**Kick-off: remote-control tracked mower**

Contractors who keep motorway banks, dikes and solar parks are asking us for a radio-controlled tracked mower. Today their people walk these slopes with strimmers. They run the machines themselves and pay for every repair, so wear parts must change on site with hand tools. A hidden stump must not cost them an engine.

What it must do:

- Cut 600 mm wide, at any height from 30 to 130 mm, set from the radio.
- Work on slopes of 40 degrees, up, down and across, at 3 km/h or more.
- Press on soft dikes with no more than 10 kPa on average, standing level.
- Work a full day away from the mains. Stops of a few minutes to restore energy are fine.
- On a stop command or lost radio signal, shut the cutter's drive off and hold still on the slope.
- Pass the thrown-object test of ISO 5395.

What it must fit:

- A van's load space, 1,300 mm long and 1,050 mm wide between the wheel arches.
- Solar tables whose lower edge is 600 mm above the ground, at every cutting height.
- Loading ramps rated for 200 kg.
- The customers' 24 V workshop chargers and spares. The machine's electrical system is therefore 24 V.

It lives outdoors in rain, dust and wet cuttings, and it will be driven into kerbs and fence posts.

We plan 300 machines a year. Parts and labour should stay within €4,500 each, and there is little money for tooling ahead of sales.

We have the usual shop of a ground-care maker: sheet metal, tube work, welding, machining and paint. Around us are foundries, forges, press shops, plastics and rubber moulders, gear cutters, heat treaters and electronics assemblers.

# The design

**What a 40 degree bank asks for**

My working estimate for the machine is 155 kg. A tally of the groups with full allowances comes nearer to 175 kg, so I size the loads at 175. Climbing 40 degrees takes 175 × 9.81 × sin 40° = 1,103 N. Rolling loss, taken as a tenth of the normal force, adds 132 N. For bumps I let one side carry three times its half of the weight, 2.6 kN.

**Where the energy comes from**

The cutter's rated load is 13 N m at 3,000 rpm, or 4.1 kW. At half that load, with the tracks running, a day needs about 20 kWh. At 150 Wh/kg that is some 130 kg of battery, which the 200 kg limit can't hold. So a 4.4 kW petrol engine turns the cutter directly and drives a 1,500 W generator by belt. The generator feeds a 24 V battery, and electric motors drive the tracks and the lift.

**Deck between the tracks, engine on the deck**

A deck ahead of the tracks would cut the full width. But the pan's flat top alone is 815 mm long, and even a track loop of half my 1,112 mm would bring the machine to 1,371 mm. The deck therefore hangs between the tracks.

An engine fixed on the frame would need a belt that follows 130 mm of deck travel. On top of the rails, at 305 mm, its starter grip would also stand at 616 mm. Bolted to the deck, the engine carries the cutter on its own crankshaft and sinks between the rails. The price is that the lift moves about 54 kg.

**Tracks that bear behind the batteries**

A raised rear sprocket would keep the drive out of the dirt. The track would then bear only over the three wheels, 554 mm. With the centre of mass estimated 228 mm high and 76 mm ahead of the last wheel, the machine would tip back at 18 degrees. I set the sprocket on the wheels' ground line. The track then bears over 830 mm, and tipping back takes about 57 degrees.

Each side has three sand-cast iron wheels of 190 mm on sealed 6204 bearings, in a folded 4 mm channel. At 1,800 wheels a year a simple pattern pays, and only rim, hub ends and bearing seats are turned. There is no springing, which saves cost and weight but passes every knock to the frame.

**Frame from tube and laser-cut plate**

Two 40 × 60 × 2.5 rails carry everything. A pressed deck or frame needs dies. At an assumed €60,000, that is €67 a machine over three years, spent before the first sale. Laser-cut, folded and welded S235 needs only jigs, so each sheet part is flat or has straight bends, and the deck is a 3 mm folded pan. Z-shaped side plates join rails and track beams. With 2.6 kN at the track's centre, 95 mm outside the rail's contact edge, a plate sees 2,580 × 95 / 1,573 = 156 MPa, under S235's 235. The welds' fatigue under repeated bumps is still to be worked out.

**Track drive**

Each sprocket has a pitch radius of 134.5 mm. The climb needs 1,235 N × 0.1345 m / 2 = 83 N m; the 800 W brushless motor with its 45:1 reducer gives 103 N m rated and 205 N m peak. At 66.7 rpm and 845 mm a turn, speed is 3.4 km/h. Half the weight, 860 N, and a track pull of 620 N load the reducer's output. Its 3 kN radial rating leaves room for track tension, but a 2.6 kN bump taken by the sprocket alone can exceed it together with that tension and the track's peak pull. The brake holds the slope through that shaft, so the supplier must confirm it for all three together, or a stronger, dearer reducer goes in.

The sprocket is laser cut from 42CrMo4 and hardened. It bolts to a turned, keyed hub, so a worn one changes without opening the drive. Two M10 threaded rods a side push the front wheel forward to tension the track.

**Lifting the deck level**

Four equal bell cranks hold the deck, with arms of 195 mm. They swing 42 degrees and set the cut from 20 to 150 mm. A cross tube ties the front pair, and tie rods lead to the rear pair. Two 1,500 N actuators push on the front cranks. At the top the deck needs 54 × 9.81 × 0.195 = 103 N m, and the actuators give 225 N m. At the bottom, where their lever shrinks to 54 mm, they give 162 N m against 77. Their screws lock themselves. One 10 mm pin a side joins actuator, fork, clevis and crank. I estimate 400 MPa in it when the actuator stalls, so it is 42CrMo4, tempered to yield above 650.

**Cutter and stumps**

Two hardened blades swing back on shouldered bolts when they strike. If the holder itself is caught, two soft 6 mm pins shear: 2 × 28.3 mm² × 370 MPa × 21.5 mm = 450 N m. With some 200 N m of friction under the centre bolt, that is still well below the 1,200 N m at which a plain 25 mm shaft yields, at 390 MPa in shear. The holder then stays on its centre bolt. Keyway and bending weaken the crankshaft, so the engine supplier must state its limit.

Skirts and two steel baffles surround the blades to 5 mm below their edges, with rubber flaps outside the baffles. Three ribs under the engine are meant to keep the deck's resonances above the engine's 50 Hz.

**Bought parts, power and cables**

Engine, generator, gearmotors, actuators, tracks, bearings, controller and radio are bought. So are the two 12 V 22 Ah batteries, which stand in series in the rear box. They accept charging at constant voltage, so one regulator is enough.

A full climb draws about 1,160 W / 0.77 = 1.5 kW, all that the generator gives; meanwhile the battery feeds the lift and the electronics. Main leads are 25 mm² behind a 175 A fuse. Generator and starter leads run in conduits with slack for the deck's travel, and thin cables follow the rails to the actuators.

**Building and repairing it**

Frame and box are welded and coated, then joined. Wheels, drives and electrics follow, then the cranks. The deck is completed on a bench with engine and cutter, raised from below and pinned. The tracks go on after that, over slackened front wheels. On site, a blade needs one bolt. For a belt, the cutter bar comes off with its centre bolt, and the guard then passes over the hub.

**Check against the brief**

- Cut 600 mm: met, the blade tips sweep 600. Their cutting corners lie 25 mm beside the blade's middle line, so a reach of 130 mm from the pivot would sweep only 597; it is 131.5 mm.
- Height of cut 30 to 130 mm: met, 20 to 150, but judged by eye, since the actuators don't report their position.
- 40 degrees: met for torque when driving straight (83 of 103 N m; turns draw on the 205 N m peak) and for tipping (about 56 degrees back and 63 sideways with the deck at its highest). Grip on wet grass is to be tested, and the engine supplier must confirm lubrication at that angle.
- 3 km/h: missed in thick growth uphill, otherwise met, 3.4. Will the buyer accept that, or pay for a stronger engine?
- Ground pressure 10 kPa: met, 1,717 N / (2 × 830 × 130 mm²) = 8 kPa.
- A day without mains: met by refuelling. A full climb takes the generator's 1.5 kW, level ground only 172 N × 0.94 m/s / 0.77 = 0.2 kW, so the battery recovers.
- Stop and hold: the stop button and lost signal earth the ignition and drop the contactor, and the spring brakes close. They must hold 1.7 N m at each motor; to be tested. Holding isn't met until the supplier confirms the reducer's shaft. The radio's stop command isn't in the model yet: a toggle must be assigned to it and drop the same relays.
- Thrown objects: to be tested.
- Van, 1,300 × 1,050 mm: met, 1,150 × 930 with the deck raised.
- Height 600 mm: met, about 545 at the starter grip with the deck at its highest.
- 200 kg: met by estimate, 155 to 175; to be weighed.
- 24 V: met by the system, but missed by the charging socket for chargers above 10 A, where its fuse blows. They must be limited to that until the buyer names their currents and the fuse, lead and socket are sized for them.
- Repairs on site: hand tools are enough, but the blades are reached from below and hang only 150 mm up at most, so the machine must stand on ramps; to be tested. Loose blocks can slip, so ramps with end stops, rated for 200 kg, come with the machine.
- Stump strikes: to be tested, with the shear pins.
- Kerbs and fence posts: not shown. The blow at 3.4 km/h on bumper, front wheels and tension rods has to be calculated, then tried.
- Rain, dust and wet cuttings: to be tested; the bearings are sealed, and the box has drains and IP54 filters.
- €4,500: not costed; parts and labour must be priced before release. Folded sheet, unsprung wheels and catalogue drives serve it.

Weak spots, of which I accept all but the first and the last:

- The cutter has no brake and runs on for an estimated 8 s. A spring brake on the flywheel, released only while the engine may run, must stop it within the time ISO 5395 allows; the supplier has to size and price it.
- A strip of 165 mm stays uncut beside a wall.
- The deck doesn't float over humps.
- With the generator at full load, only about 2.5 kW is left for the cutter, so thick growth uphill must be cut slowly.

The model that follows lacks the cutter's brake, the radio's stop command, the ramps and a charging socket for more than 10 A. All four hold up its release, and so do the open sums and tests, the pricing, the suppliers' word on the reducer, the crankshaft and the engine's lubrication, and the buyer's answer on thick growth uphill.

design.py (build123d, millimetres) builds the pieces and their assembly, and ends with product, the parts list, where each made piece names the folder of its shop programs. Its other words: bodies: what moves as one, the first standing still; joins: how the copies of a body hold; joints: a tree, each at 0 in the pose drawn; stops: copies that meet at the end of a range; loops: pins that close a linkage; couples: gears, screws, belts and cables; rolls: how it runs on the floor; cables: drawn only; order: each copy with the way it comes from, and how far; show: about six seconds of the product at work; along: threaded on before the wire is fixed; yearly: how many are made in a year; spec: the ratings, loads, sizes and flows of such a product; drives: what moves each axis; tools: tool points with their payload. Part 1 of 4:

FILE: design.py
"""Remote-control tracked mower with a 600 mm deck. x to the right, y to the rear, z up; it drives toward -y."""

import functools
from math import acos, asin, atan2, cos, degrees, dist, hypot, pi, radians, sin, sqrt, tan

from build123d import *


SIDES = (-1, 1)  # left, right
X, Y, Z = Vector(1, 0, 0), Vector(0, 1, 0), Vector(0, 0, 1)
CLEARANCE = {4: 4.5, 5: 5.5, 6: 6.6, 8: 9, 10: 11, 12: 13}  # screw holes
CLINCH_HOLE = {3: 4.2, 5: 6.4, 6: 8.7}
DRAIN_D = 6
HEXAGON = {4: (7, 2.8, 3.2, 5), 6: (10, 4, 5.2, 7), 8: (13, 5.3, 6.8, 9.2), 10: (16, 6.4, 8.4, 11.4), 12: (18, 7.5, 10.8, 14.4)}  # flats, head, nut, lock nut
WASHER = {6: (6.4, 12, 1.6), 8: (8.4, 16, 1.6), 10: (10.5, 20, 2), 12: (13, 24, 2.5), 16: (17, 30, 3)}  # bore, outside, thickness
LOCK_WASHER = {6: (6.1, 14, 1.3), 8: (8.2, 18, 1.4), 10: (10.2, 22, 1.6)}  # serrated and conical, as pressed flat
PLAY = 0.1  # of pins in their holes
GAP = 0.5  # beside what turns
LUG_GAP, WELD_GAP = 1, 1.5  # between neighbours that are welded on, and between two weldments

# Frame
RAIL_X, RAIL_Z = 290, 275
RAIL_W, RAIL_H, TUBE_WALL, TUBE_R = 40, 60, 2.5, 5
RAIL_FRONT, RAIL_REAR, CAP_T = -511, 522, 3
RAIL_IN, RAIL_OUT = RAIL_X - RAIL_W / 2, RAIL_X + RAIL_W / 2
RAIL_TOP, RAIL_BOTTOM = RAIL_Z + RAIL_H / 2, RAIL_Z - RAIL_H / 2
HOOD_HOLE_D, HOOD_HOLE_Y = 10, 265
RAIL_DRAIN_Y = RAIL_FRONT + 20  # lets out the water that comes in at the hood hole
CROSS_Y, CROSS_W, VENT_D = 320, 40, 6
SLEEVE_D, SLEEVE_HOLE, SLEEVE_L = 14, 14.25, 65  # crush sleeves in the rails, welded where they stand out below
BUMPER_W, BUMPER_H, BUMPER_R, BUMPER_SWEEP, BUMPER_TIP = 40, 30, 80, 48, 38
BUMPER_Y = RAIL_FRONT - CAP_T - BUMPER_W / 2
PLATE_T = 4  # side plates, gussets and beams
SIDE_X, SIDE_Y, SIDE_L, SIDE_LAP, SIDE_FOOT = 321, -25, 590, 29, 50
GUSSET_Y, GUSSET_W, GUSSET_H = 225, 50, 40
MOTOR_PLATE_T, MOTOR_PLATE_W, MOTOR_PLATE_LAP = 8, 134, 40

# Undercarriage
TRACK_X, TRACK_W, LINKS, LINK_PITCH = 400, 130, 37, 65
CARCASS, LUG_H, LUG_X, LUG_STAGGER = 14, 16, 37.5, 22
BAND_W, BAND_H, SIPE_W, SIPE_DEPTH, SIPE_X = 22, 3, 1, 2, (-16.5, -8.5, 0, 8.5, 16.5)
GUIDE_H, GUIDE_GAP, GUIDE_W = 18, 32, 13
POCKET_W, POCKET_L, POCKET_DEPTH = 17, 32, 12  # the wheels span the pockets and run on both sides of them
WHEEL_D, RIM_W, RIM_T, WEB_T, HUB_D, HUB_L = 190, 30, 7, 6, 60, 50
AXLE_Z = WHEEL_D / 2 + CARCASS + LUG_H
WHEEL_Y = (-392, -115, 162)  # idler, middle roller, rear idler
BEARING_BORE, BEARING_D, BEARING_W, BEARING_RING = 20, 47, 14, 28.6  # 6204
SEAT_D, SHOULDER_D = BEARING_D - 0.02, 41  # N7, for an outer ring that turns
SPIGOT_D, SPIGOT_L, AXLE_BORE = BEARING_BORE - 0.03, BEARING_W + 4, 12.25  # of the collars
COLLAR_D, SPACER_BORE, WHEEL_PLAY = 27, 20.25, 0.4  # the wheel slides into the beam with this play, and its bolt takes it up
BEAM_IN, BEAM_TOP, BEAM_BOTTOM, BEAM_FRONT, BEAM_REAR = 66, 166, 96, -425, 275
BEAM_HALF = BEAM_IN / 2 + PLATE_T
COLLAR_L, SPACER_L = (BEAM_IN - WHEEL_PLAY - HUB_L) / 2, HUB_L - 2 * BEARING_W
WHEEL_SLOT_W, WHEEL_SLOT_L = RIM_W + 4, 190
TAKE_UP, SLACKEN = 15, 25  # travel of the front axle
BLOCK_T, BLOCK_H, BLOCK_FRONT, BLOCK_REAR, BLOCK_TAPPED = 20, 30, 15, 35, 18
TENSION_ROD_L, TENSION_ROD_OUT, TENSION_LUG_Y, TENSION_LUG_T = 120, 11, -303, 8
SPROCKET_Y, TEETH, SPROCKET_T = 438, 13, 10
PITCH_R = TEETH * LINK_PITCH / (2 * pi)
ROOT_R, TOOTH_H, TOOTH_BASE, TOOTH_TIP = PITCH_R - CARCASS / 2, 10, 26, 14
SPROCKET_Z = ROOT_R + CARCASS + LUG_H  # on the wheels' ground line, so that the track bears behind the batteries
SPOKES, SPOKE_W, WINDOW_R = 3, 26, (52, 110)
SHAFT_D, KEY_W, KEY_H, KEYWAY = 25, 8, 7, 3.3  # DIN 6885 key on a 25 shaft
FLANGE_D, BOSS_D, PILOT_D, HUB_PCD = 88, 50, 45, 70
BOSS_L, FLANGE_T, PILOT_L, SPROCKET_HOLES = 16, 12, 12, 6
END_WASHER_D, END_WASHER_T = 45, 8
MOTOR_D, MOTOR_L, GEARBOX_D, GEARBOX_L, NOSE_D, MOTOR_PCD = 110, 245, 130, 80, 72, 105
MOTOR_OUTLET_X, MOTOR_LEAN = 205, 15  # the motors are turned so that their cables point at the glands
HUB_X = TRACK_X - SPROCKET_T / 2  # the face that the sprocket lies on
MOTOR_SHOULDER = HUB_X - FLANGE_T - BOSS_L - RAIL_OUT
MOTOR_SHAFT_END = HUB_X + PILOT_L - 1 - RAIL_OUT

# Lift
PIVOT_Y, PIVOT_D, PIVOT_HEAD, PIVOT_HEAD_T, PIVOT_L = (-360, -30), 16, 28, 5, 88
CRANK_X, CRANK_T, ARM, HORN, HORN_LEAN = 252, 8, 195, 75, 2
CRANK_IN, CRANK_OUT = CRANK_X - CRANK_T / 2, CRANK_X + CRANK_T / 2
BUSH_D, BUSH_TIGHT, BUSH_FLANGE_D, BUSH_FLANGE_T = 20, 0.05, 28, 6
FORK_T, LIFT_TUBE_D, LIFT_TUBE_R, LIFT_TUBE_LEAN, LIFT_TUBE_L = 6, 25, 108, -28, 640
FORK_X = (RAIL_IN - WELD_GAP - FORK_T / 2, RAIL_OUT + WELD_GAP + FORK_T / 2)
PIN_HEAD_X = RAIL_OUT + WELD_GAP + FORK_T
REAR_HEAD_X, REAR_PIVOT_L, REAR_BUSH_FLANGE_T = RAIL_OUT + GAP, 81, RAIL_IN - GAP - CRANK_OUT  # no fork plates lie beside the rail there
PIN_D, CRANK_PIN_L, DECK_PIN_D = 10, 85, 12
CLEVIS_W, CLEVIS_SLOT, CLEVIS_L, CLEVIS_TAPPED = 20, 40, 60, 18  # DIN 71752, 10 x 40
TIE_ROD_D, TIE_ROD_L, TIE_THREAD_L = 10, PIVOT_Y[1] - PIVOT_Y[0] - 2 * (CLEVIS_L - CLEVIS_TAPPED), 35
CUT, CUT_MOST, DECK_ABOVE_CUT, LUG_HEIGHT, DECK_LUG_T = 130, 150, 80, 45, 8  # the cranks lie level at the highest cut
LUG_FOOT, LUG_SLOT = 45, 4  # the slot in the rear lugs lets the tie rods level the deck
DROOP = degrees(asin((CUT_MOST - CUT) / ARM))
ACTUATOR_OPEN, STROKE, ANCHOR_Z, TANG_W, ANCHOR_LUG_T = 255, 50, 330, 16, 6
ROD_D, BARREL_D, BARREL_END, WIPER_L, NUT_D, NUT_L = 20, 32, 166, 12, 26, 15
GEAR_CASE, CAN_D, CAN_Z, CAN_L, CAN_SCREW_Y = (14, 46), 38, 38, 78, 68
INLET_AT, INLET_WAY, INLET_L = Vector(-11, -33, CAN_Z), Vector(-0.6, 0.8, 0), 20  # the cable's gland, on the gear case's left side
HORN_PIN = (HORN * sin(radians(HORN_LEAN)), HORN * cos(radians(HORN_LEAN)))
LIFT_TUBE_AT = (LIFT_TUBE_R * sin(radians(LIFT_TUBE_LEAN)), LIFT_TUBE_R * cos(radians(LIFT_TUBE_LEAN)))
ANCHOR_Y = PIVOT_Y[0] + HORN_PIN[0] + sqrt(ACTUATOR_OPEN**2 - (RAIL_Z + HORN_PIN[1] - ANCHOR_Z) ** 2)

# Deck, about the cutter's axis on its top face
BLADE_Y, DECK_Z = -12, CUT + DECK_ABOVE_CUT
DECK_T, DECK_W, DECK_FRONT, DECK_REAR, SKIRT = 3, 622, -462, 353, 85  # skirts and baffles end 5 below the cutting edges
LIP_L, LIP_ANGLE, CORNER_NOTCH = 36, 45, 4
BAFFLE_Y, BAFFLE_FLAT, BAFFLE_ANGLE = 312, 290, 45  # steel walls ahead of the cutter and behind it
RIB_X, RIB_Y, RIB_H = 108, -124, 40  # they keep the engine's bounce, pitch and roll above its 50 Hz
RUB_BAR_L, RUB_BAR_H, RUB_BAR_T = 400, 14, 6
FLAP_W, FLAP_L, FLAP_T, STRIP_W, STRIP_T, FLAP_SCREWS, FLAP_PITCH, FLAP_ROW = 592, 72, 4, 28, 3, 12, 47, 20
DOUBLER_D, DOUBLER_T, CRANK_HOLE_D, ENGINE_PCD = 244, 4, 70, 203
GENERATOR_Y, GENERATOR_D, GENERATOR_H, GENERATOR_EARS, GENERATOR_EAR_T, BELT_TAKE_UP = 227, 120, 120, 72, 14, 24
DRAW_LUG_Y, DRAW_LUG_T, DRAW_Z, DRAW_BOSS_Y, DRAW_TAPPED = 321, 6, 11, 70, 32  # a screw draws the generator back along its slots
PULLEY_D, SMALL_PULLEY_D, PULLEY_W, PULLEY_RIM, BELT_Z = 100, 63, 20, 14, -19  # datum diameters of SPZ pulleys
GROOVE_W, GROOVE_DEPTH, GROOVE_ANGLE, BELT_H, ABOVE_DATUM = 9.7, 11, 38, 8, 2  # SPZ
GUARD_T, GUARD_HALF, GUARD_FRONT, GUARD_REAR, GUARD_FLOOR = 2, 58, -60, 279, -40  # inside of the belt guard
GUARD_SCREW_X, GUARD_SCREW_Y, GUARD_TAB_W, GUARD_HUB_HOLE = 75, (135, 264), 22, 66  # the guard comes off over the hub
CUT_W, BLADE_PIVOT, BLADE_W, BLADE_T, EDGE_L, EDGE_ANGLE = 600, 170, 50, 4, 95, 28  # the blades swing back from a stone or stump
WING_L, WING_W, WING_ANGLE, WING_R = 60, 22, 25, 12
HOLDER_L, HOLDER_W, HOLDER_T, HOLDER_BORE = 390, 64, 8, 10
BLADE_SHOULDER_D, BLADE_HEAD_D, BLADE_HEAD_T, BLADE_SCREW_L = 18, 32, 4, 30  # M12 blade bolt
BLADE_REACH = CUT_W / 2 - BLADE_PIVOT + 1.5  # no corner of a blade lies further from its pivot; 1.5 more, as the corners lie beside its middle line
BLADE_TIP = sqrt(BLADE_REACH**2 - (BLADE_W / 2) ** 2)
HOLDER_TOP = BLADE_T + GAP + HOLDER_T - DECK_ABOVE_CUT
BLADE_HUB_D, BLADE_HUB_L = 60, BELT_Z - PULLEY_W / 2 - HOLDER_TOP
DRIVE_PIN_D, DRIVE_PIN_L, DRIVE_PIN_R, DRIVE_PIN_IN = 6, 16, 21.5, 10  # soft pins: they shear at 450 N m, the crankshaft yields at 1200
CUP_D, CUP_T = 50, 3  # conical washer under the centre bolt, as pressed flat
CRANKSHAFT_END, CENTRE_BOLT_D, CENTRE_BOLT_L = -66, 9.525, 38.1  # 3/8-24 UNF
COVER_Z, COVER_T, COVER_W, COVER_FRONT, COVER_REAR, COVER_SKIRT, COVER_NOTCH = 215, 2, 251, 168, 338, 16, 16
COVER_SCREWS = ((102, 192), (92, 326))
LEG_X, LEG_T, LEG_FRONT, LEG_REAR, LEG_FLANGE = 122, 4, 176, 282, 36
LEG_RETURN, LEG_RETURN_H = 20, 156  # the rear edge is folded in and welded down, to keep the cover's sway above the engine's speed
THROTTLE_X, THROTTLE_Y, THROTTLE_Z, THROTTLE_W = -138, 238, 160, 26
THROTTLE_SCREWS, THROTTLE_LEAN, THROTTLE_SWING, THROTTLE_L = ((-28, -16), (28, -16)), 30, 50, 108

# Engine, about its crankshaft on its mounting face
SHROUD_BOTTOM, SHROUD_TOP, SHROUD_NOSE, NOSE_SLOPE, RECOIL_TOP = 160, 228, -266, 6.5, 281
RECOIL_NUTS, RECOIL_EYES, RECOIL_LUG_R = (35, 145, 270), (216, 324), 93
FUEL_CAP_AT, DIPSTICK_AT, KNOB_AT, STARTER_AT = (90, 108), (-126, 50), (121, -158), (-88, -58)
ROPE_OUTLET, ROPE_HEADING, ROPE_RISE, GUIDE_L = (-54, 48, RECOIL_TOP - 22), 107, 30, 52  # the rope is pulled up over the throttle
TANK_TOP, CLEANER_TOP, CLEANER_BOTTOM, CYLINDER_X = 208, 203, 122, 22

# Rear box
BOX_T, BOX_HALF, BOX_FRONT, BOX_REAR, BOX_TOP = 2, 301, 365, 525, 490
BOX_FLOOR = RAIL_TOP + BOX_T
BOX_CREST, PANEL_SLOPE, PANEL_ROW, BOX_LIP, SIDE_PROUD = 445, 50, 85, 25, 2
LEDGE_W, SEAL_GAP, SEAL_T = 12, 3, 4.5  # foam under the ends of the lid, squeezed by a third
DRAINS = ((-210, 510), (210, 510), (0, 382))
BOX_BOLT_Y = (385, 505)
LID_FRONT_SCREWS, LID_FRONT_Z = (-262, 262), 476
LID_REAR_SCREWS, LID_REAR_Z = (-262, 0, 262), 320
GLAND_X, CONDUIT_Z, THIN_Z = 274, 352, 393  # on the front wall: one gland for each conduit, and one above it for the thin cables
THIN_SPREAD, AERIAL_RISE = 3.8, 5.8  # holes in the left one's insert, within its 17 mm range
GLAND_L, MOTOR_GLAND_Y = 24, 465
TERMINAL_AT, TERMINAL_T, CLAMP_Z = (-245, 415), 14, 402
REGULATOR_AT, REGULATOR_L, REGULATOR_W, REGULATOR_H, REGULATOR_AIR = (-229, 416), 240, 64, 54, 6  # under the floor, in the open air
REGULATOR_NECK, REGULATOR_SCREW_Y, REGULATOR_STUD_X = (40, 36), 26, 222  # from the middle of its terminal housing
BATTERY_L, BATTERY_W, BATTERY_H, BATTERY_X, PAD_T, TERMINAL_X = 181, 77, 167, 98, 3, 72  # 12 V 22 Ah block, size 51913
BATTERY_SCATTER, BATTERY_SLEEVE_D = 2, 22  # a foam sleeve between the blocks and a slot in the clamp take up their scatter
BATTERY_Y = BOX_FRONT + BOX_T + PAD_T + BATTERY_W / 2
CLAMP_H, CLAMP_FLANGE = 90, 22
FAN_AT, FAN_SIZE, FAN_T, FAN_PITCH, FILTER_T = (442, 382), 80, 25, 71.5, 6  # 80 mm fan and filters
PANEL_HOLE, SOCKET_AT = 22.5, (410, 455)
PANEL_X = {"main": -160, "reset": -100, "stop": 40, "lamp": 100}
FITTING_DEPTH, STOP_DEPTH = 36, 50  # behind the panel, with their terminals
METER_X, METER_W, METER_H, METER_EARS = 180, 46, 26, 33
EAR_T = 4
FLOOR_UNITS = {"controller": (62, 486, 110, 0), "fuse": (208, 412, 0, 30), "solenoid": (264, 412, 0, 30), "contactor": (250, 484, 0, 28),
               "fuse block": (-245, 486, 0, 26)}  # place and half screw spacing
BOARD_AT, BOARD_L, BOARD_W, BOARD_T, BOARD_HOLE, STANDOFF_L = (-122, 486), 132, 64, 1.6, 3.2, 10
BOARD_HOLES = [(x * (BOARD_L / 2 - 5), y * (BOARD_W / 2 - 5)) for x in (-1, 0, 1) for y in SIDES]
BOARD_PLUGS = {"supply": (-48, -25), "left lift": (-33, -25), "right lift": (-22, -25), "stop": (-60, -13), "coils": (16, -26),
               "ignition": (33, -26), "fan": (-47, 26), "panel": (-25, 26), "receiver": (17, 26), "drive": (40, 26)}
RECEIVER_AT = (-278, 442)  # on the front wall
TIES = ((-319, 240, 355), (-328, 112, 350), (-323, -10, 352))  # round the two thin cables on the left
IGNITION_PLUG_AT = (-173, -128, 156)  # on the deck
TRANSMITTER_AT, TRANSMITTER_H = (-4, 410), 38
STICK_AT, KEY_AT, TOGGLE_SUNK = (41, -8), (36, 62), 1


# ---------------------------------------------------------------- helpers


def at(x, y, z, axis=Z, across=None):
    """A place whose z points along axis."""
    axis = Vector(axis).normalized()
    return Plane((x, y, z), across or (Y if abs(axis.X) > 0.9 else X), axis).location


def polar(r, angle):
    return r * cos(radians(angle)), r * sin(radians(angle))


def both(half):
    """A half outline at x > 0 and its mirror image."""
    return [*half, *[(-p[0], *p[1:]) for p in reversed(half) if p[0]]]


def outline(points, plane=Plane.XY):
    """A face through corners (u, v) or (u, v, radius)."""
    with BuildSketch(plane) as sketch:
        Polygon(*[p[:2] for p in points], align=None)
        for u, v, radius in (p for p in points if len(p) == 3):
            fillet(sketch.vertices().sort_by_distance((u, v, 0))[0], radius)
    return sketch.sketch


def normals(circles):
    """For a band led anticlockwise round circles (u, v, r): the outward angle of the straight that leaves each."""
    return [degrees(atan2(b[1] - a[1], b[0] - a[0]) - acos((a[2] - b[2]) / dist(a[:2], b[:2])))
            for a, b in zip(circles, circles[1:] + circles[:1])]


def band(circles, grow=0, plane=Plane.XY):
    """The face inside that band, grown all round."""
    out = normals(circles)
    on = lambda c, angle: Vector(c[:2]) + Vector(polar(c[2] + grow, angle))
    with BuildSketch(plane) as sketch:
        with BuildLine():
            for k, circle in enumerate(circles):
                wrap = (out[k] - out[k - 1]) % 360
                ThreePointArc(on(circle, out[k - 1]), on(circle, out[k - 1] + wrap / 2), on(circle, out[k]))
                Line(on(circle, out[k]), on(circles[(k + 1) % len(circles)], out[k]))
        make_face()
    return sketch.sketch


def slab(points, z0, z1, taper=0, mode=Mode.ADD, plane=Plane.XY):
    """Extrudes an outline between two heights."""
    return extrude(outline(points, plane.offset(z0)), abs(z1 - z0), dir=plane.z_dir * (1 if z1 > z0 else -1), taper=taper, mode=mode)


def block(x0, x1, y0, y1, z0, z1, r=0, mode=Mode.ADD):
    """A block with its upright corners rounded."""
    return slab([(x, y, r)[: 3 if r else 2] for x, y in ((x0, y0), (x1, y0), (x1, y1), (x0, y1))], z0, z1, mode=mode)


def round_bar(d, start, end, mode=Mode.ADD):
    way = Vector(end) - Vector(start)
    return add(Solid.make_cylinder(d / 2, way.length, Plane(start, z_dir=way)), mode=mode)


def turned(points, mode=Mode.ADD):
    """Revolves a half section (r, z) about z."""
    return revolve(outline(points, Plane.XZ), Axis.Z, mode=mode)


def holes(d, points, plane=Plane.XY, depth=30):
    """Through holes in a wall that lies on the plane."""
    with BuildSketch(plane) as sketch:
        with Locations(*points):
            Circle(d / 2)
    return extrude(sketch.sketch, depth, both=True, mode=Mode.SUBTRACT)


def fold(sheet, middle, heading, length, angle, t, r):
    """Adds a bend to the edge of a sheet whose underside is that plane; returns the flange's plane, y away from the bend."""
    origin, out = sheet.from_local_coords(middle), sheet.x_dir.rotate(Axis((0, 0, 0), sheet.z_dir), heading)
    along = out.cross(sheet.z_dir)
    hinge = Axis(origin + sheet.z_dir * (t + r if angle > 0 else -r), along if angle > 0 else -along)
    revolve(outline([(-length / 2, 0), (length / 2, 0), (length / 2, t), (-length / 2, t)], Plane(origin, along, -out)), hinge, abs(angle))
    centre = Vector(hinge.position)
    spin = lambda v: v.rotate(Axis((0, 0, 0), hinge.direction), abs(angle))
    return Plane(centre + spin(origin - centre), along, spin(sheet.z_dir))


def flange(plane, length, height, t, corner=0):
    """The flat that follows a bend."""
    tip = [(length / 2, height, corner), (-length / 2, height, corner)]
    return slab([(-length / 2, 0), (length / 2, 0), *[p[: 3 if corner else 2] for p in tip]], 0, t, plane=plane)


def box_tube(w, h, plane):
    with BuildSketch(plane) as sketch:
        RectangleRounded(w, h, TUBE_R)
        RectangleRounded(w - 2 * TUBE_WALL, h - 2 * TUBE_WALL, TUBE_R - TUBE_WALL, mode=Mode.SUBTRACT)
    return sketch.sketch


def hexagon(flats, z0, z1):
    """A hexagon with both faces chamfered."""
    corner, edge = flats / sqrt(3), min(flats * 0.06, (z1 - z0) / 4)
    with BuildPart() as part:
        turned([(0, z0), (flats / 2, z0), (corner + 0.01, z0 + edge), (corner + 0.01, z1 - edge), (flats / 2, z1), (0, z1)])
        slab([polar(corner, 60 * k) for k in range(6)], z0, z1, mode=Mode.INTERSECT)
    return part.part


def knurled(d, z0, z1, flutes, flute_d):
    """A fluted cap or knob."""
    with BuildPart() as part:
        turned([(0, z0), (d / 2, z0), (d / 2, z1, 3), (0, z1)])
        with Locations((0, 0, (z0 + z1) / 2)), PolarLocations(d / 2 + flute_d * 0.28, flutes):
            Cylinder(flute_d / 2, z1 - z0, mode=Mode.SUBTRACT)
    return part.part


# ---------------------------------------------------------------- frame


def make_rail():
    with BuildPart() as part:
        extrude(box_tube(RAIL_W, RAIL_H, Plane.XZ.offset(-RAIL_FRONT)), RAIL_REAR - RAIL_FRONT, dir=Y)
        holes(PIVOT_D, [(y, 0) for y in PIVOT_Y], Plane.YZ)
        holes(SLEEVE_HOLE, [(0, y) for y in BOX_BOLT_Y], depth=RAIL_H)
        holes(HOOD_HOLE_D, [(0, HOOD_HOLE_Y)], Plane.XY.offset(RAIL_H / 2), 2 * TUBE_WALL)
        holes(DRAIN_D, [(0, RAIL_DRAIN_Y)], Plane.XY.offset(-RAIL_H / 2), 2 * TUBE_WALL)
    return part.part


def make_crush_sleeve():
    return ring(SLEEVE_D, SLEEVE_D - 2 * TUBE_WALL, SLEEVE_L)


def make_cross_tube():
    with BuildPart() as part:
        extrude(box_tube(CROSS_W, CROSS_W, Plane.YZ), RAIL_IN, both=True)
        holes(VENT_D, [(0, 0)], Plane.XY.offset(-CROSS_W / 2), 2 * TUBE_WALL)  # weld vent and drain
    return part.part


def bumper_end(side):
    """Where the bumper's swept end lies, and its heading."""
    way = Vector(side * cos(radians(BUMPER_SWEEP)), sin(radians(BUMPER_SWEEP)), 0)
    bend_end = Vector(side * (RAIL_OUT + BUMPER_R * sin(radians(BUMPER_SWEEP))), BUMPER_R * (1 - cos(radians(BUMPER_SWEEP))), 0)
    return bend_end + way * BUMPER_TIP, way


def make_bumper():
    (left, left_way), (right, right_way) = bumper_end(-1), bumper_end(1)
    with BuildPart() as part:
        with BuildLine() as path:
            Line(left, left - left_way * BUMPER_TIP)
            TangentArc(left - left_way * BUMPER_TIP, (-RAIL_OUT, 0), tangent=-left_way)
            Line((-RAIL_OUT, 0), (RAIL_OUT, 0))
            TangentArc((RAIL_OUT, 0), right - right_way * BUMPER_TIP, tangent=X)
            Line(right - right_way * BUMPER_TIP, right)
        sweep(box_tube(BUMPER_H, BUMPER_W, Plane(left, Z, -left_way)), path.wire())
        holes(HOOD_HOLE_D, [(side * RAIL_X, 0) for side in SIDES], Plane.XY.offset(BUMPER_H / 2), 2 * TUBE_WALL)
        holes(DRAIN_D, [(0, 0)], Plane.XY.offset(-BUMPER_H / 2), 2 * TUBE_WALL)  # drain
    return part.part


def tube_cap(w, h):
    with BuildPart() as part:
        with BuildSketch():
            RectangleRounded(w, h, TUBE_R)
        extrude(amount=CAP_T)
    return part.part


def make_rail_cap():
    return tube_cap(RAIL_W, RAIL_H)


def make_bumper_cap():
    return tube_cap(BUMPER_H, BUMPER_W)


def make_side_plate():
    """Z-section from under the rail out to the top of the track beam"""
    t, height = PLATE_T, RAIL_BOTTOM - BEAM_TOP
    with BuildPart() as part:
        slab([(-SIDE_L / 2, 2 * t), (SIDE_L / 2, 2 * t), (SIDE_L / 2, height - 2 * t), (-SIDE_L / 2, height - 2 * t)], 0, t, plane=Plane.YZ)
        flange(fold(Plane.YZ, (0, height - 2 * t), 90, SIDE_L, -90, t, t), SIDE_L, SIDE_LAP, t, 5)
        flange(fold(Plane.YZ, (0, 2 * t), -90, SIDE_L, 90, t, t), SIDE_L, SIDE_FOOT, t, 5)
    return part.part


def make_gusset():
    with BuildPart() as part:
        slab([(0, 7), (7, 0), (GUSSET_W, 0), (GUSSET_W, 6), (6, GUSSET_H), (0, GUSSET_H)], -PLATE_T / 2, PLATE_T / 2, plane=Plane.XZ)
    return part.part


def make_track_beam():
    """Channel, open below, about the axles' height; the wheels stand up through its back"""
    t, top = PLATE_T, BEAM_TOP - AXLE_Z
    half, length, middle = BEAM_IN / 2 - t, BEAM_REAR - BEAM_FRONT, (BEAM_FRONT + BEAM_REAR) / 2
    back = Plane.XY.offset(top - t)
    upper, lower, nose = top - 2 * t, BEAM_BOTTOM - AXLE_Z, WHEEL_Y[0] - TAKE_UP - 30
    with BuildPart() as part:
        with BuildSketch(back):
            with Locations((0, middle)):
                Rectangle(2 * half, length)
            with Locations(*[(0, y) for y in (*WHEEL_Y, WHEEL_Y[0] + SLACKEN)]):
                RectangleRounded(WHEEL_SLOT_W, WHEEL_SLOT_L, 8, mode=Mode.SUBTRACT)
        extrude(amount=t)
        for side in SIDES:
            fold(back, (side * half, middle), 90 - side * 90, length, -90, t, t)
            cheek = [(BEAM_FRONT, upper), (nose, upper - 14, 10), (nose, lower, 22), (BEAM_REAR, lower, 22), (BEAM_REAR, upper)]
            slab(cheek, side * BEAM_IN / 2, side * BEAM_HALF, plane=Plane.YZ)
        holes(CLEARANCE[12], [(y, 0) for y in WHEEL_Y[1:]], Plane.YZ, BEAM_IN)
        with BuildSketch(Plane.YZ):
            with Locations((WHEEL_Y[0] + (SLACKEN - TAKE_UP) / 2, 0)):
                SlotCenterToCenter(TAKE_UP + SLACKEN, CLEARANCE[12])
        extrude(amount=BEAM_IN, both=True, mode=Mode.SUBTRACT)
    return part.part


def make_tension_lug():
    with BuildPart() as part:
        slab([(0, -18), (TENSION_ROD_OUT + 14, -13, 8), (TENSION_ROD_OUT + 14, 13, 8), (0, 18)], -TENSION_LUG_T / 2, TENSION_LUG_T / 2,
             plane=Plane.XZ)
        holes(CLEARANCE[10], [(TENSION_ROD_OUT, 0)], Plane.XZ)
    return part.part


def make_tension_block():
    with BuildPart() as part:
        block(-BLOCK_T / 2, BLOCK_T / 2, -BLOCK_FRONT, BLOCK_REAR, -BLOCK_H / 2, BLOCK_H / 2)
        holes(CLEARANCE[12], [(0, 0)], Plane.YZ)
        with Locations(at(TENSION_ROD_OUT - BLOCK_T / 2, BLOCK_REAR, 0, Y)):
            Hole(5, BLOCK_TAPPED)
            Hole(4.25, BLOCK_TAPPED + 4)
    return part.part


def make_motor_plate():
    half, top = MOTOR_PLATE_W / 2, RAIL_BOTTOM + MOTOR_PLATE_LAP - SPROCKET_Z
    with BuildPart() as part:
        with BuildSketch(Plane.YZ):
            add(outline([(-half, 0), (half, 0), (half, top, 8), (-half, top, 8)]))
            Circle(half)
            Circle(NOSE_D / 2 + 0.15, mode=Mode.SUBTRACT)
            with PolarLocations(MOTOR_PCD / 2, 4, 45 - MOTOR_LEAN):
                Circle(CLEARANCE[8] / 2, mode=Mode.SUBTRACT)
        extrude(amount=MOTOR_PLATE_T / 2, both=True)
    return part.part


def make_anchor_lug():
    drop = ANCHOR_Z - RAIL_TOP
    with BuildPart() as part:
        with BuildSketch(Plane.YZ):
            add(outline([(-12, -drop), (34, -drop), (34, 4 - drop), (6, 12, 10), (-12, 12, 10)]))
            Circle(PIN_D / 2 + 0.15, mode=Mode.SUBTRACT)
        extrude(amount=ANCHOR_LUG_T / 2, both=True)
    return part.part


# ---------------------------------------------------------------- undercarriage

TRACK_WHEELS = [(WHEEL_Y[0], AXLE_Z, WHEEL_D / 2), (SPROCKET_Y, SPROCKET_Z, ROOT_R)]


def link_places(shift=0):
    """A place on the cord line at each link: x across, y along, z outward. One link lies at the sprocket's rearmost point."""
    line = band(TRACK_WHEELS, CARCASS / 2, Plane.YZ).face().outer_wire()
    first = line.param_at_point((0, SPROCKET_Y + PITCH_R, SPROCKET_Z))
    sense = 1 if line.tangent_at(first).Z < 0 else -1
    spots = [(first + sense * (k / LINKS + shift / line.length)) % 1 for k in range(LINKS)]
    return [Plane(line.position_at(u), X, X.cross(line.tangent_at(u) * sense)).location for u in spots]


def make_track():
    face = CARCASS / 2
    tread = both([(5, -18), (5, -6), (13, 1), (23, 1), (23, 12), (11, 18), (4, 11)])
    cross = both([(0, -3), (4, -12), (7, -12), (2, 0), (7, 12), (4, 12), (0, 3)])
    foot = both([(10, -26), (10, -13), (18, -6), (27, -6), (27, 18), (9, 27), (2, 20)])
    with BuildPart() as lug:
        loft([outline(foot, Plane.XY.offset(face - 4)), outline(tread, Plane.XY.offset(face + LUG_H))], ruled=True)
        with Locations(*[(x, 0, face + LUG_H) for x in SIPE_X]):
            Box(SIPE_W, LINK_PITCH, 2 * SIPE_DEPTH, mode=Mode.SUBTRACT)
    with BuildPart() as pad:
        block(-BAND_W / 2 + 1, BAND_W / 2 - 1, -18, 18, face - 1, face + BAND_H + 2)
        slab(cross, face + BAND_H + 0.5, face + BAND_H + 2, mode=Mode.SUBTRACT)
    with BuildPart() as guide:
        slab([(-17, 1 - face), (-6, -face - GUIDE_H), (6, -face - GUIDE_H), (17, 1 - face)], -GUIDE_W / 2, GUIDE_W / 2, plane=Plane.YZ)
    with BuildPart() as pocket:
        block(-POCKET_W / 2, POCKET_W / 2, -POCKET_L / 2, POCKET_L / 2, -face - 4, POCKET_DEPTH - face)
    links, between = link_places(), link_places(LINK_PITCH / 2)
    with BuildPart() as part:
        extrude(band(TRACK_WHEELS, CARCASS, Plane.YZ), TRACK_W / 2, both=True)
        extrude(band(TRACK_WHEELS, CARCASS + BAND_H, Plane.YZ), BAND_W / 2, both=True)
        add([place * Pos(-LUG_X, 0, 0) * lug.part for place in link_places(-LUG_STAGGER / 2)])
        add([place * Pos(LUG_X, 0, 0) * Rot(0, 0, 180) * lug.part for place in link_places(LUG_STAGGER / 2)])
        add([place * pad.part for place in links])
        extrude(band(TRACK_WHEELS, CARCASS + LUG_H, Plane.YZ), TRACK_W, both=True, mode=Mode.INTERSECT)
        extrude(band(TRACK_WHEELS, 0, Plane.YZ), TRACK_W, both=True, mode=Mode.SUBTRACT)
        add([place * Pos(side * (GUIDE_GAP + GUIDE_W) / 2, 0, 0) * guide.part for place in between for side in SIDES])
        add([place * pocket.part for place in links], mode=Mode.SUBTRACT)
    return part.part


def wheel_section(hub_l=HUB_L, wheel_d=WHEEL_D):
    """Half of the cast section from the hub's end to the rim's edge, with its draft and fillets"""
    inner = WHEEL_D / 2 - RIM_T
    return [(HUB_D / 2 + (HUB_L - hub_l) / 50, hub_l / 2), (HUB_D / 2 + 1, WEB_T / 2, 5), (inner - 0.5, WEB_T / 2, 4), (inner, RIM_W / 2),
            (wheel_d / 2, RIM_W / 2)]


def make_wheel():
    end, seat, shoulder = HUB_L / 2, SEAT_D / 2, SPACER_L / 2
    upper = [(SHOULDER_D / 2, shoulder), (seat, shoulder), (seat, end - 0.5), (seat + 0.5, end), *wheel_section()]
    with BuildPart() as part:
        turned([*upper, *[(p[0], -p[1], *p[2:]) for p in reversed(upper)]])
    return part.part


def ring(outside, bore, length):
    with BuildPart() as part:
        turned([(bore / 2, 0), (outside / 2, 0), (outside / 2, length), (bore / 2, length)])
    return part.part


def make_bearing_spacer():
    return ring(COLLAR_D, SPACER_BORE, SPACER_L)


def make_axle_collar():
    """Its spigot carries a bearing and centres the spacer; its chamfer leads the wheel into the beam"""
    r, spigot, bore = COLLAR_D / 2, SPIGOT_D / 2, AXLE_BORE / 2
    with BuildPart() as part:
        turned([(bore, -SPIGOT_L), (spigot - 0.5, -SPIGOT_L), (spigot, 0.5 - SPIGOT_L), (spigot, 0), (r, 0), (r, COLLAR_L - 1),
                (r - 1, COLLAR_L), (bore, COLLAR_L)])
    return part.part


def make_sprocket():
    tip = ROOT_R + TOOTH_H
    tooth = [(ROOT_R - 3, -TOOTH_BASE / 2 - 1), (tip, -TOOTH_TIP / 2, 3), (tip, TOOTH_TIP / 2, 3), (ROOT_R - 3, TOOTH_BASE / 2 + 1)]
    with BuildSketch() as windows:
        Circle(WINDOW_R[1])
        Circle(WINDOW_R[0], mode=Mode.SUBTRACT)
        with PolarLocations(WINDOW_R[1] / 2, SPOKES):
            Rectangle(WINDOW_R[1] + 10, SPOKE_W, mode=Mode.SUBTRACT)
        fillet(windows.vertices(), 12)
    with BuildPart() as part:
        with BuildSketch():
            Circle(ROOT_R)
            with PolarLocations(0, TEETH):
                add(outline(tooth))
            add(windows.sketch, mode=Mode.SUBTRACT)
            Circle(PILOT_D / 2 + 0.15, mode=Mode.SUBTRACT)
            with PolarLocations(HUB_PCD / 2, SPROCKET_HOLES):
                Circle(CLEARANCE[8] / 2, mode=Mode.SUBTRACT)
        extrude(amount=SPROCKET_T)
    return part.part


def keyed_bore(z0, z1):
    """Cuts the 25 H7 bore with its lead-ins and its keyway toward +x."""
    r = SHAFT_D / 2
    turned([(0, z0), (r + 0.5, z0), (r, z0 + 0.5), (r, z1 - 0.5), (r + 0.5, z1), (0, z1)], Mode.SUBTRACT)
    block(0, r + KEYWAY, -KEY_W / 2, KEY_W / 2, z0, z1, mode=Mode.SUBTRACT)


def make_sprocket_hub():
    """Its seat is z = 0, the pilot stands above it"""
    end = -FLANGE_T - BOSS_L
    with BuildPart() as part:
        turned([(0, end), (BOSS_D / 2 - 1, end), (BOSS_D / 2, end + 1), (BOSS_D / 2, -FLANGE_T), (FLANGE_D / 2, -FLANGE_T),
                (FLANGE_D / 2, 0), (PILOT_D / 2, 0), (PILOT_D / 2, PILOT_L - 1), (PILOT_D / 2 - 1, PILOT_L), (0, PILOT_L)])
        keyed_bore(end, PILOT_L)
        holes(8, [polar(HUB_PCD / 2, 360 * k / SPROCKET_HOLES) for k in range(SPROCKET_HOLES)])
    return part.part


def make_end_washer():
    return ring(END_WASHER_D, CLEARANCE[10], END_WASHER_T)


def make_gearmotor_case():
    """Brushless motor, brake and planetary reducer; z = 0 is the flange, the output points up"""
    with BuildPart() as part:
        turned([(0, -MOTOR_L), (46, -MOTOR_L, 6), (46, 38 - MOTOR_L), (MOTOR_D / 2, 38 - MOTOR_L), (MOTOR_D / 2, 46 - MOTOR_L),
                (MOTOR_D / 2 - 6, 46 - MOTOR_L),
                (MOTOR_D / 2 - 6, -GEARBOX_L), (GEARBOX_D / 2 - 6, -GEARBOX_L, 4), (GEARBOX_D / 2 - 6, -20), (GEARBOX_D / 2, -20),
                (GEARBOX_D / 2, 0), (NOSE_D / 2, 0),
                (NOSE_D / 2, 14), (30, 18), (30, MOTOR_SHOULDER - 4, 3), (0, MOTOR_SHOULDER - 4)])
        with Locations((0, 0, (46 - MOTOR_L - GEARBOX_L) / 2)), PolarLocations(MOTOR_D / 2 - 4, 20):
            Box(8, 5, MOTOR_L - GEARBOX_L - 46)
        outlet = MOTOR_OUTLET_X - RAIL_OUT
        round_bar(22, (0, 0, outlet), (MOTOR_D / 2 + 12, 0, outlet))
        round_bar(32.2, (0, 0, -40), (0, 0, MOTOR_SHOULDER), Mode.SUBTRACT)
        with PolarLocations(MOTOR_PCD / 2, 4, 45):
            Hole(4, 18)
    return part.part


def key_seat(z0, z1):
    """Cuts the seat for a round-ended key into the shaft's +x side."""
    with BuildSketch(Plane.YZ.offset(SHAFT_D / 2 - 4)) as sketch:
        with Locations((0, (z0 + z1) / 2)):
            SlotOverall(z1 - z0, KEY_W, rotation=90)
    extrude(sketch.sketch, KEY_H, mode=Mode.SUBTRACT)


def make_gearmotor_shaft():
    r = SHAFT_D / 2 - 0.01
    with BuildPart() as part:
        turned([(0, -39.9), (16, -39.9), (16, MOTOR_SHOULDER), (r, MOTOR_SHOULDER), (r, MOTOR_SHAFT_END - 1), (r - 1, MOTOR_SHAFT_END),
                (0, MOTOR_SHAFT_END)])
        key_seat(MOTOR_SHOULDER + 4, MOTOR_SHOULDER + 36)
        round_bar(10, (0, 0, MOTOR_SHAFT_END - 25), (0, 0, MOTOR_SHAFT_END), Mode.SUBTRACT)
    return part.part


def make_key(length):
    with BuildPart() as part:
        with BuildSketch(Plane.YZ.offset(SHAFT_D / 2 - 4)):
            SlotOverall(length, KEY_W, rotation=90)
        extrude(amount=KEY_H)
    return part.part


# ---------------------------------------------------------------- lift


def on_crank(point, pivot_y=PIVOT_Y[0], droop=DROOP):
    """Where a point (y, z) of a crank lies when the crank hangs so many degrees below level."""
    y, z = polar(hypot(*point), degrees(atan2(point[1], point[0])) - droop)
    return pivot_y + y, RAIL_Z + z


HORN_Y, HORN_Z = on_crank(HORN_PIN)
DECK_PIN_Y = [on_crank((ARM, 0), y)[0] for y in PIVOT_Y]
ACTUATOR_L = dist((HORN_Y, HORN_Z), (ANCHOR_Y, ANCHOR_Z))
ACTUATOR_TILT = degrees(asin((HORN_Z - ANCHOR_Z) / ACTUATOR_L))
ACTUATOR_SHUT = ACTUATOR_OPEN - STROKE
ANCHOR_R, ANCHOR_ANGLE = hypot(ANCHOR_Y - PIVOT_Y[0], ANCHOR_Z - RAIL_Z), degrees(atan2(ANCHOR_Z - RAIL_Z, ANCHOR_Y - PIVOT_Y[0]))
HORN_TO_ANCHOR = acos((HORN**2 + ANCHOR_R**2 - ACTUATOR_SHUT**2) / (2 * HORN * ANCHOR_R))  # angle at the pivot, with the actuator shut
DROOP_MOST = 90 - HORN_LEAN - ANCHOR_ANGLE - degrees(HORN_TO_ANCHOR)
LEAST_LEVER = HORN * ANCHOR_R * sin(HORN_TO_ANCHOR) / ACTUATOR_SHUT
SPLIT_X = CRANK_IN - 0.3 - 3 * WASHER[16][2] - 2.2  # of the pivot pins' cross holes
CRANK_PIN_SPLIT = PIN_HEAD_X - (CRANK_X - CLEVIS_W / 2 - 0.2 - WASHER[10][2] - 1.8)


def make_crank():
    with BuildPart() as part:
        with BuildSketch(Plane.YZ) as sketch:
            add(band([(0, 0, 21), (ARM, 0, 15)]))
            add(band([(0, 0, 21), (*HORN_PIN, 11)]))
            fillet(sketch.vertices().sort_by_distance((24, 20, 0))[0], 12)
        extrude(amount=CRANK_T / 2, both=True)
        for d, place in ((BUSH_D, (0, 0)), (DECK_PIN_D, (ARM, 0)), (PIN_D, HORN_PIN)):
            holes(d, [place], Plane.YZ)
    return part.part


def crank_bush(flange_t):
    r, bore = (BUSH_D + BUSH_TIGHT) / 2, PIVOT_D / 2
    with BuildPart() as part:
        turned([(bore, -CRANK_T), (r - 0.5, -CRANK_T), (r, 0.5 - CRANK_T), (r, 0), (BUSH_FLANGE_D / 2, 0),
                (BUSH_FLANGE_D / 2, flange_t), (bore, flange_t)])
    return part.part


def make_crank_bush():
    return crank_bush(BUSH_FLANGE_T)


def make_rear_crank_bush():
    return crank_bush(REAR_BUSH_FLANGE_T)


def make_fork_plate():
    with BuildPart() as part:
        extrude(band([(0, 0, 20), (*HORN_PIN, 14), (*LIFT_TUBE_AT, 19)], plane=Plane.YZ), FORK_T / 2, both=True)
        for d, place in ((PIVOT_D + 0.3, (0, 0)), (PIN_D + 0.3, HORN_PIN), (LIFT_TUBE_D + 0.3, LIFT_TUBE_AT)):
            holes(d, [place], Plane.YZ)
    return part.part


def make_lift_tube():
    with BuildPart() as part:
        with BuildSketch(Plane.YZ):
            Circle(LIFT_TUBE_D / 2)
            Circle(LIFT_TUBE_D / 2 - TUBE_WALL, mode=Mode.SUBTRACT)
        extrude(amount=LIFT_TUBE_L / 2, both=True)
    return part.part


def make_tube_plug():
    """Its ribs are 0.8 larger than the tube's bore; they are drawn as pressed in"""
    r = LIFT_TUBE_D / 2 - TUBE_WALL
    with BuildPart() as part:
        ribs = [corner for z in (-12, -8, -4) for corner in ((r - 1, z), (r + 0.04, z + 2), (r - 1, z + 2))]
        turned([(0, 0), (r - 3, 0), (r - 3, -12), *ribs, (r - 1, 0), (LIFT_TUBE_D / 2, 0), (LIFT_TUBE_D / 2, 4, 3), (0, 4)])
    return part.part


def pin_section(d, length, head, head_t):
    r = (d - PLAY) / 2
    return [(0, -length), (r - 1, -length), (r, 1 - length), (r, 0), (head / 2, 0), (head / 2, head_t - 1), (head / 2 - 1, head_t),
            (0, head_t)]


def headed_pin(d, length, head, head_t, split_at, split_d):
    with BuildPart() as part:
        turned(pin_section(d, length, head, head_t))
        holes(split_d, [(0, -split_at)], Plane.YZ)
    return part.part


PIVOT_PIN = (PIVOT_D, PIVOT_L, PIVOT_HEAD, PIVOT_HEAD_T, PIN_HEAD_X - SPLIT_X, 4)
REAR_PIVOT_PIN = (PIVOT_D, REAR_PIVOT_L, PIVOT_HEAD, PIVOT_HEAD_T, REAR_HEAD_X - SPLIT_X, 4)
CRANK_PIN = (PIN_D, CRANK_PIN_L, 16, 4, CRANK_PIN_SPLIT, 3.2)


def make_pivot_pin():
    return headed_pin(*PIVOT_PIN)


def make_rear_pivot_pin():
    return headed_pin(*REAR_PIVOT_PIN)


def make_crank_pin():
    return headed_pin(*CRANK_PIN)


def make_tie_rod():
    end, r = TIE_ROD_L / 2, TIE_ROD_D / 2
    with BuildPart() as part:
        turned([(0, -end), (r - 1, -end), (r, 1 - end), (r, end - 1), (r - 1, end), (0, end)])
    return part.part


def make_clevis():
    """Its pin lies along x at the origin, its thread toward +y."""
    half = CLEVIS_W / 2
    with BuildPart() as part:
        slab([(-12, -half, 9), (CLEVIS_SLOT + 5, -half), (CLEVIS_SLOT + 5, half), (-12, half, 9)], -half, half, plane=Plane.YZ)
        round_bar(18, (0, CLEVIS_SLOT, 0), (0, CLEVIS_L, 0))
        block(-half / 2, half / 2, -20, CLEVIS_SLOT, -half, half, mode=Mode.SUBTRACT)
        holes(PIN_D, [(0, 0)], Plane.YZ)
        round_bar(10, (0, CLEVIS_SLOT, 0), (0, CLEVIS_L, 0), Mode.SUBTRACT)
    return part.part


def make_actuator_case():
    """About its rear pin; it pushes toward -y."""
    back, front = GEAR_CASE
    with BuildPart() as part:
        slab([(11, -11, 10), (11, 11, 10), (-back, 11), (-back, -11)], -TANG_W / 2, TANG_W / 2, plane=Plane.YZ)
        extrude(band([(0, 0, 21), (0, CAN_Z, 16)], plane=Plane.XZ.offset(back)), front - back - 10, dir=-Y)
        extrude(band([(0, 0, 21), (0, CAN_Z, 20)], plane=Plane.XZ.offset(front - 10)), 10, dir=-Y)
        round_bar(10, INLET_AT, INLET_AT + INLET_WAY * INLET_L)
        for side in SIDES:  # screws of the gear case
            for z in (-8, CAN_Z - 12):
                round_bar(5, (side * 12, -back, z), (side * 12, 2 - back, z))
        round_bar(BARREL_D, (0, -front, 0), (0, -BARREL_END, 0))
        round_bar(NUT_D + 0.2, (0, STROKE + NUT_L - BARREL_END, 0), (0, -BARREL_END, 0), Mode.SUBTRACT)
        holes(PIN_D, [(0, 0)], Plane.YZ)
    return part.part


def make_actuator_motor():
    with BuildPart() as part:
        round_bar(CAN_D, (0, -GEAR_CASE[1], CAN_Z), (0, -GEAR_CASE[1] - CAN_L, CAN_Z))
        round_bar(6, (0, -CAN_SCREW_Y, CAN_Z + CAN_D / 2 - 0.5), (0, -CAN_SCREW_Y, CAN_Z + CAN_D), Mode.SUBTRACT)
    return part.part


def make_actuator_screw():
    """Head of the screw on top of the motor's can."""
    with BuildPart() as part:
        turned([(0, 0), (3, 0), (3, 1.8, 1), (0, 1.8)])
        block(-3, 3, -0.4, 0.4, 1, 1.8, mode=Mode.SUBTRACT)
    return part.part


def make_actuator_end_cap():
    y = -GEAR_CASE[1] - CAN_L
    with BuildPart() as part:
        round_bar(CAN_D, (0, y, CAN_Z), (0, y - 6, CAN_Z))
        round_bar(16, (0, y, CAN_Z), (0, y - 14, CAN_Z))
    return part.part


def make_actuator_wiper():
    with BuildPart() as part:
        round_bar(BARREL_D + 1, (0, -BARREL_END, 0), (0, -BARREL_END - WIPER_L, 0))
        holes(ROD_D + 0.2, [(0, 0)], Plane.XZ.offset(BARREL_END))
    return part.part


def make_actuator_rod():
    """About its eye; the lead screw's nut is at its inner end."""
    nut = ACTUATOR_OPEN - BARREL_END
    with BuildPart() as part:
        round_bar(ROD_D, (0, -12, 0), (0, nut, 0))
        chamfer(part.edges().sort_by(Axis.Y)[0], 1)
        round_bar(NUT_D, (0, nut, 0), (0, nut + NUT_L, 0))
        holes(PIN_D, [(0, 0)], Plane.YZ)
    return part.part


# ---------------------------------------------------------------- deck and cutter

ENGINE_SCREWS = [polar(ENGINE_PCD / 2, angle) for angle in (30, 150, 270)]
FLAP_HOLES = [((k - (FLAP_SCREWS - 1) / 2) * FLAP_PITCH, FLAP_ROW) for k in range(FLAP_SCREWS)]
GUARD_SCREWS = [(side * GUARD_SCREW_X, y) for side in SIDES for y in GUARD_SCREW_Y]
DECK_HALF = DECK_W / 2 - 2 * DECK_T  # of the flat top

@functools.cache
def deck():
    """The folded pan, and the inner faces of its front and rear lips."""
    t, n, under = DECK_T, CORNER_NOTCH, Plane.XY.offset(-DECK_T)
    with BuildPart() as part:
        with BuildSketch(under):
            with Locations((0, (DECK_FRONT + DECK_REAR) / 2)):
                Rectangle(2 * DECK_HALF, DECK_REAR - DECK_FRONT)
            with Locations(*[(side * DECK_HALF, y) for side in SIDES for y in (DECK_FRONT, DECK_REAR)]):
                Circle(n, mode=Mode.SUBTRACT)
            Circle(CRANK_HOLE_D / 2, mode=Mode.SUBTRACT)
            with Locations(*ENGINE_SCREWS):
                Circle(CLEARANCE[8] / 2, mode=Mode.SUBTRACT)
            with Locations(*GUARD_SCREWS):
                Circle(CLINCH_HOLE[6] / 2, mode=Mode.SUBTRACT)
            with Locations((0, GENERATOR_Y)):
                SlotCenterToCenter(BELT_TAKE_UP, SMALL_PULLEY_D + 9, rotation=90, mode=Mode.SUBTRACT)
            with Locations(*[(side * GENERATOR_EARS, GENERATOR_Y) for side in SIDES]):
                SlotCenterToCenter(BELT_TAKE_UP, CLEARANCE[8], rotation=90, mode=Mode.SUBTRACT)
        extrude(amount=t)
        for side in SIDES:
            fold(under, (side * DECK_HALF, (DECK_FRONT + DECK_REAR) / 2), 90 - side * 90, DECK_REAR - DECK_FRONT - 2 * n, -90, t, t)
            skirt = [(DECK_FRONT + n, -2 * t), (DECK_FRONT - 44, -54, 10), (DECK_FRONT - 44, -SKIRT, 25), (DECK_REAR - n, -SKIRT, 25),
                     (DECK_REAR - n, -2 * t)]
            slab(skirt, side * (DECK_W / 2 - t), side * DECK_W / 2, plane=Plane.YZ)
        width = 2 * (DECK_HALF - n)
        lips = [fold(under, (0, DECK_FRONT), -90, width, -LIP_ANGLE, t, t), fold(under, (0, DECK_REAR), 90, width, -90, t, t)]
        for lip in lips:
            flange(lip, width, LIP_L, t, 4)
            holes(CLEARANCE[6], FLAP_HOLES, lip, t)
    return part.part, lips


def make_deck_pan():
    return deck()[0]


def make_engine_doubler():
    with BuildPart() as part:
        add(ring(DOUBLER_D, CRANK_HOLE_D, DOUBLER_T))
        holes(CLEARANCE[8], ENGINE_SCREWS)
    return part.part


def make_baffle():
    """Wall from skirt to skirt, as it stands behind the cutter"""
    t, inside, height = DECK_T, Plane((0, BAFFLE_Y, -DECK_T), X, Y), SKIRT - DECK_T
    with BuildPart() as part:
        slab(both([(BAFFLE_FLAT / 2, 0), (BAFFLE_FLAT / 2, height)]), 0, t, plane=inside)
        for side in SIDES:
            wing = fold(inside, (side * BAFFLE_FLAT / 2, height / 2), 90 - side * 90, height, -BAFFLE_ANGLE, t, t)
            length = (DECK_W / 2 - t - abs((wing.origin + wing.z_dir * t).X)) / cos(radians(BAFFLE_ANGLE))
            top = side * height / 2  # this corner is clipped for the skirt's bend
            slab([(-top, 0), (top, 0), (top, length - 2 * t), (top - side * t * 1.5, length), (-top, length)], 0, t, plane=wing)
    return part.part


def rib(half, notches, from_top, plane, clip=0):
    """Flat bar on edge under the deck, halved where another crosses it"""
    top, bottom = -DECK_T, -DECK_T - RIB_H
    with BuildPart() as part:
        with BuildSketch(plane):
            add(outline(both([(half, bottom), *([(half, top - clip)] if clip else []), (half - clip, top)])))
            with Locations(*[(u, top if from_top else bottom) for u in notches]):
                Rectangle(DECK_T + 0.3, RIB_H + 0.3, mode=Mode.SUBTRACT)
        extrude(amount=DECK_T / 2, both=True)
    return part.part


def make_long_rib():
    return rib(BAFFLE_Y, [RIB_Y], False, Plane.YZ)


def make_cross_rib():
    return rib(DECK_W / 2 - DECK_T, [side * RIB_X for side in SIDES], True, Plane.XZ, 2 * DECK_T)


def make_rub_bar():
    """Stiffens the skirt's edge beside the blades, and takes the knocks"""
    half = RUB_BAR_L / 2
    with BuildPart() as part:
        slab(both([(half - 12, 0), (half, RUB_BAR_H / 2), (half, RUB_BAR_H)]), -RUB_BAR_T / 2, RUB_BAR_T / 2, plane=Plane.YZ)
    return part.part


def make_draw_lug():
    with BuildPart() as part:
        slab(both([(22, 0), (12, 2 * DRAW_Z, 6)]), -DRAW_LUG_T / 2, DRAW_LUG_T / 2, plane=Plane.XZ)
        holes(CLEARANCE[8], [(0, DRAW_Z)], Plane.XZ)
    return part.part


def deck_lug(slot):
    with BuildPart() as part:
        with BuildSketch(Plane.YZ):
            add(outline(both([(LUG_FOOT, -LUG_HEIGHT), (LUG_FOOT, 6 - LUG_HEIGHT), (13, 15, 14)])))
            if slot:
                SlotCenterToCenter(slot, DECK_PIN_D + 0.3, mode=Mode.SUBTRACT)
            else:
                Circle(DECK_PIN_D / 2 + 0.15, mode=Mode.SUBTRACT)
        extrude(amount=DECK_LUG_T / 2, both=True)
    return part.part


def make_front_deck_lug():
    return deck_lug(0)


def make_rear_deck_lug():
    return deck_lug(LUG_SLOT)


def make_belt_guard():
    """Tray under the deck that keeps cuttings and sticks out of the belt"""
    t, floor = GUARD_T, Plane.XY.offset(GUARD_FLOOR - GUARD_T)
    half, front, rear, relief = GUARD_HALF - t, GUARD_FRONT + t, GUARD_REAR - t, 3
    middle, height = (front + rear) / 2, -DECK_T - GUARD_FLOOR - 3 * t
    with BuildPart() as part:
        block(-half, half, front, rear, GUARD_FLOOR - t, GUARD_FLOOR)
        holes(2 * relief, [(side * half, y) for side in SIDES for y in (front, rear)], floor)
        holes(GUARD_HUB_HOLE, [(0, 0)], floor)
        for y, heading in ((front, -90), (rear, 90)):
            flange(fold(floor, (0, y), heading, 2 * (half - relief), 90, t, t), 2 * (half - relief), height, t, 3)
        for side in SIDES:
            wall = fold(floor, (side * half, middle), 90 - side * 90, rear - front - 2 * relief, 90, t, t)
            flange(wall, rear - front - 2 * relief, height, t)
            for y in GUARD_SCREW_Y:
                tab = fold(wall, (side * (middle - y), height), 90, GUARD_TAB_W - 4, -90, t, t)
                flange(tab, GUARD_TAB_W - 4, GUARD_TAB_W, t, 4)
        holes(CLEARANCE[6], GUARD_SCREWS, Plane.XY.offset(-DECK_T), 2 * t)
    return part.part


def make_flap():
    top = FLAP_ROW - STRIP_W / 2
    with BuildPart() as part:
        block(-FLAP_W / 2, FLAP_W / 2, top, top + FLAP_L, 0, FLAP_T, 4)
        holes(CLEARANCE[6], FLAP_HOLES)
    return part.part


def make_clamp_strip():
    half = FLAP_HOLES[-1][0] + FLAP_PITCH / 2
    with BuildPart() as part:
        block(-half, half, FLAP_ROW - STRIP_W / 2, FLAP_ROW + STRIP_W / 2, 0, STRIP_T, 4)
        holes(CLEARANCE[6], FLAP_HOLES)
    return part.part


def cover_leg(side):
    """Stands on the deck beside the generator; its top reaches back over the frame's cross tube."""
    t, top = LEG_T, COVER_Z - COVER_T
    web, reach = Plane.YZ.offset(side * (LEG_X - t / 2) - t / 2), COVER_REAR - 1
    with BuildPart() as part:
        slab([(LEG_FRONT, 0), (LEG_REAR, 0), (LEG_REAR, top - 45, 12), (reach, top - 19, 3), (reach, top - 2 * t),
              (LEG_FRONT, top - 2 * t)], 0, t, plane=web)
        flange(fold(web, ((LEG_FRONT + reach) / 2, top - 2 * t), 90, reach - LEG_FRONT, -90 * side, t, t), reach - LEG_FRONT, LEG_FLANGE,
               t, 4)
        flange(fold(web, (LEG_REAR, LEG_RETURN_H / 2), 0, LEG_RETURN_H, -90 * side, t, t), LEG_RETURN_H, LEG_RETURN, t, 4)
        holes(CLINCH_HOLE[6], [(side * x, y) for x, y in COVER_SCREWS], Plane.XY.offset(top), t)
        with BuildSketch(web):  # cooling air and cable way
            with Locations(((LEG_FRONT + LEG_REAR) / 2, 85)):
                RectangleRounded(46, 80, 15)
        extrude(amount=t, mode=Mode.SUBTRACT)
        if side < 0:
            holes(CLINCH_HOLE[6], [(THROTTLE_Y + y, THROTTLE_Z + z) for y, z in THROTTLE_SCREWS], web, t)
    return part.part


def make_left_cover_leg():
    return cover_leg(-1)


def make_right_cover_leg():
    return cover_leg(1)


def make_generator_cover():
    t, half = COVER_T, COVER_W / 2 - 2 * COVER_T
    with BuildPart() as part:
        slab(both([(half - 22, COVER_FRONT + COVER_NOTCH, 25), (half - 4, COVER_FRONT), (half, COVER_FRONT), (half, COVER_REAR)]), 0, t)
        for side in SIDES:
            edge = fold(Plane.XY, (side * half, (COVER_FRONT + COVER_REAR) / 2), 90 - side * 90, COVER_REAR - COVER_FRONT, -90, t, t)
            flange(edge, COVER_REAR - COVER_FRONT, COVER_SKIRT - 2 * t, t, 4)
        holes(CLEARANCE[6], [(side * x, y) for side in SIDES for x, y in COVER_SCREWS])
    return part.part


def groove(datum_d, depth=GROOVE_DEPTH):
    """The section (r, z) of an SPZ groove, or of the belt in it."""
    top, narrow = datum_d / 2 + ABOVE_DATUM, GROOVE_W / 2 - depth * tan(radians(GROOVE_ANGLE / 2))
    return [(top, -GROOVE_W / 2), (top - depth, -narrow), (top - depth, narrow), (top, GROOVE_W / 2)]
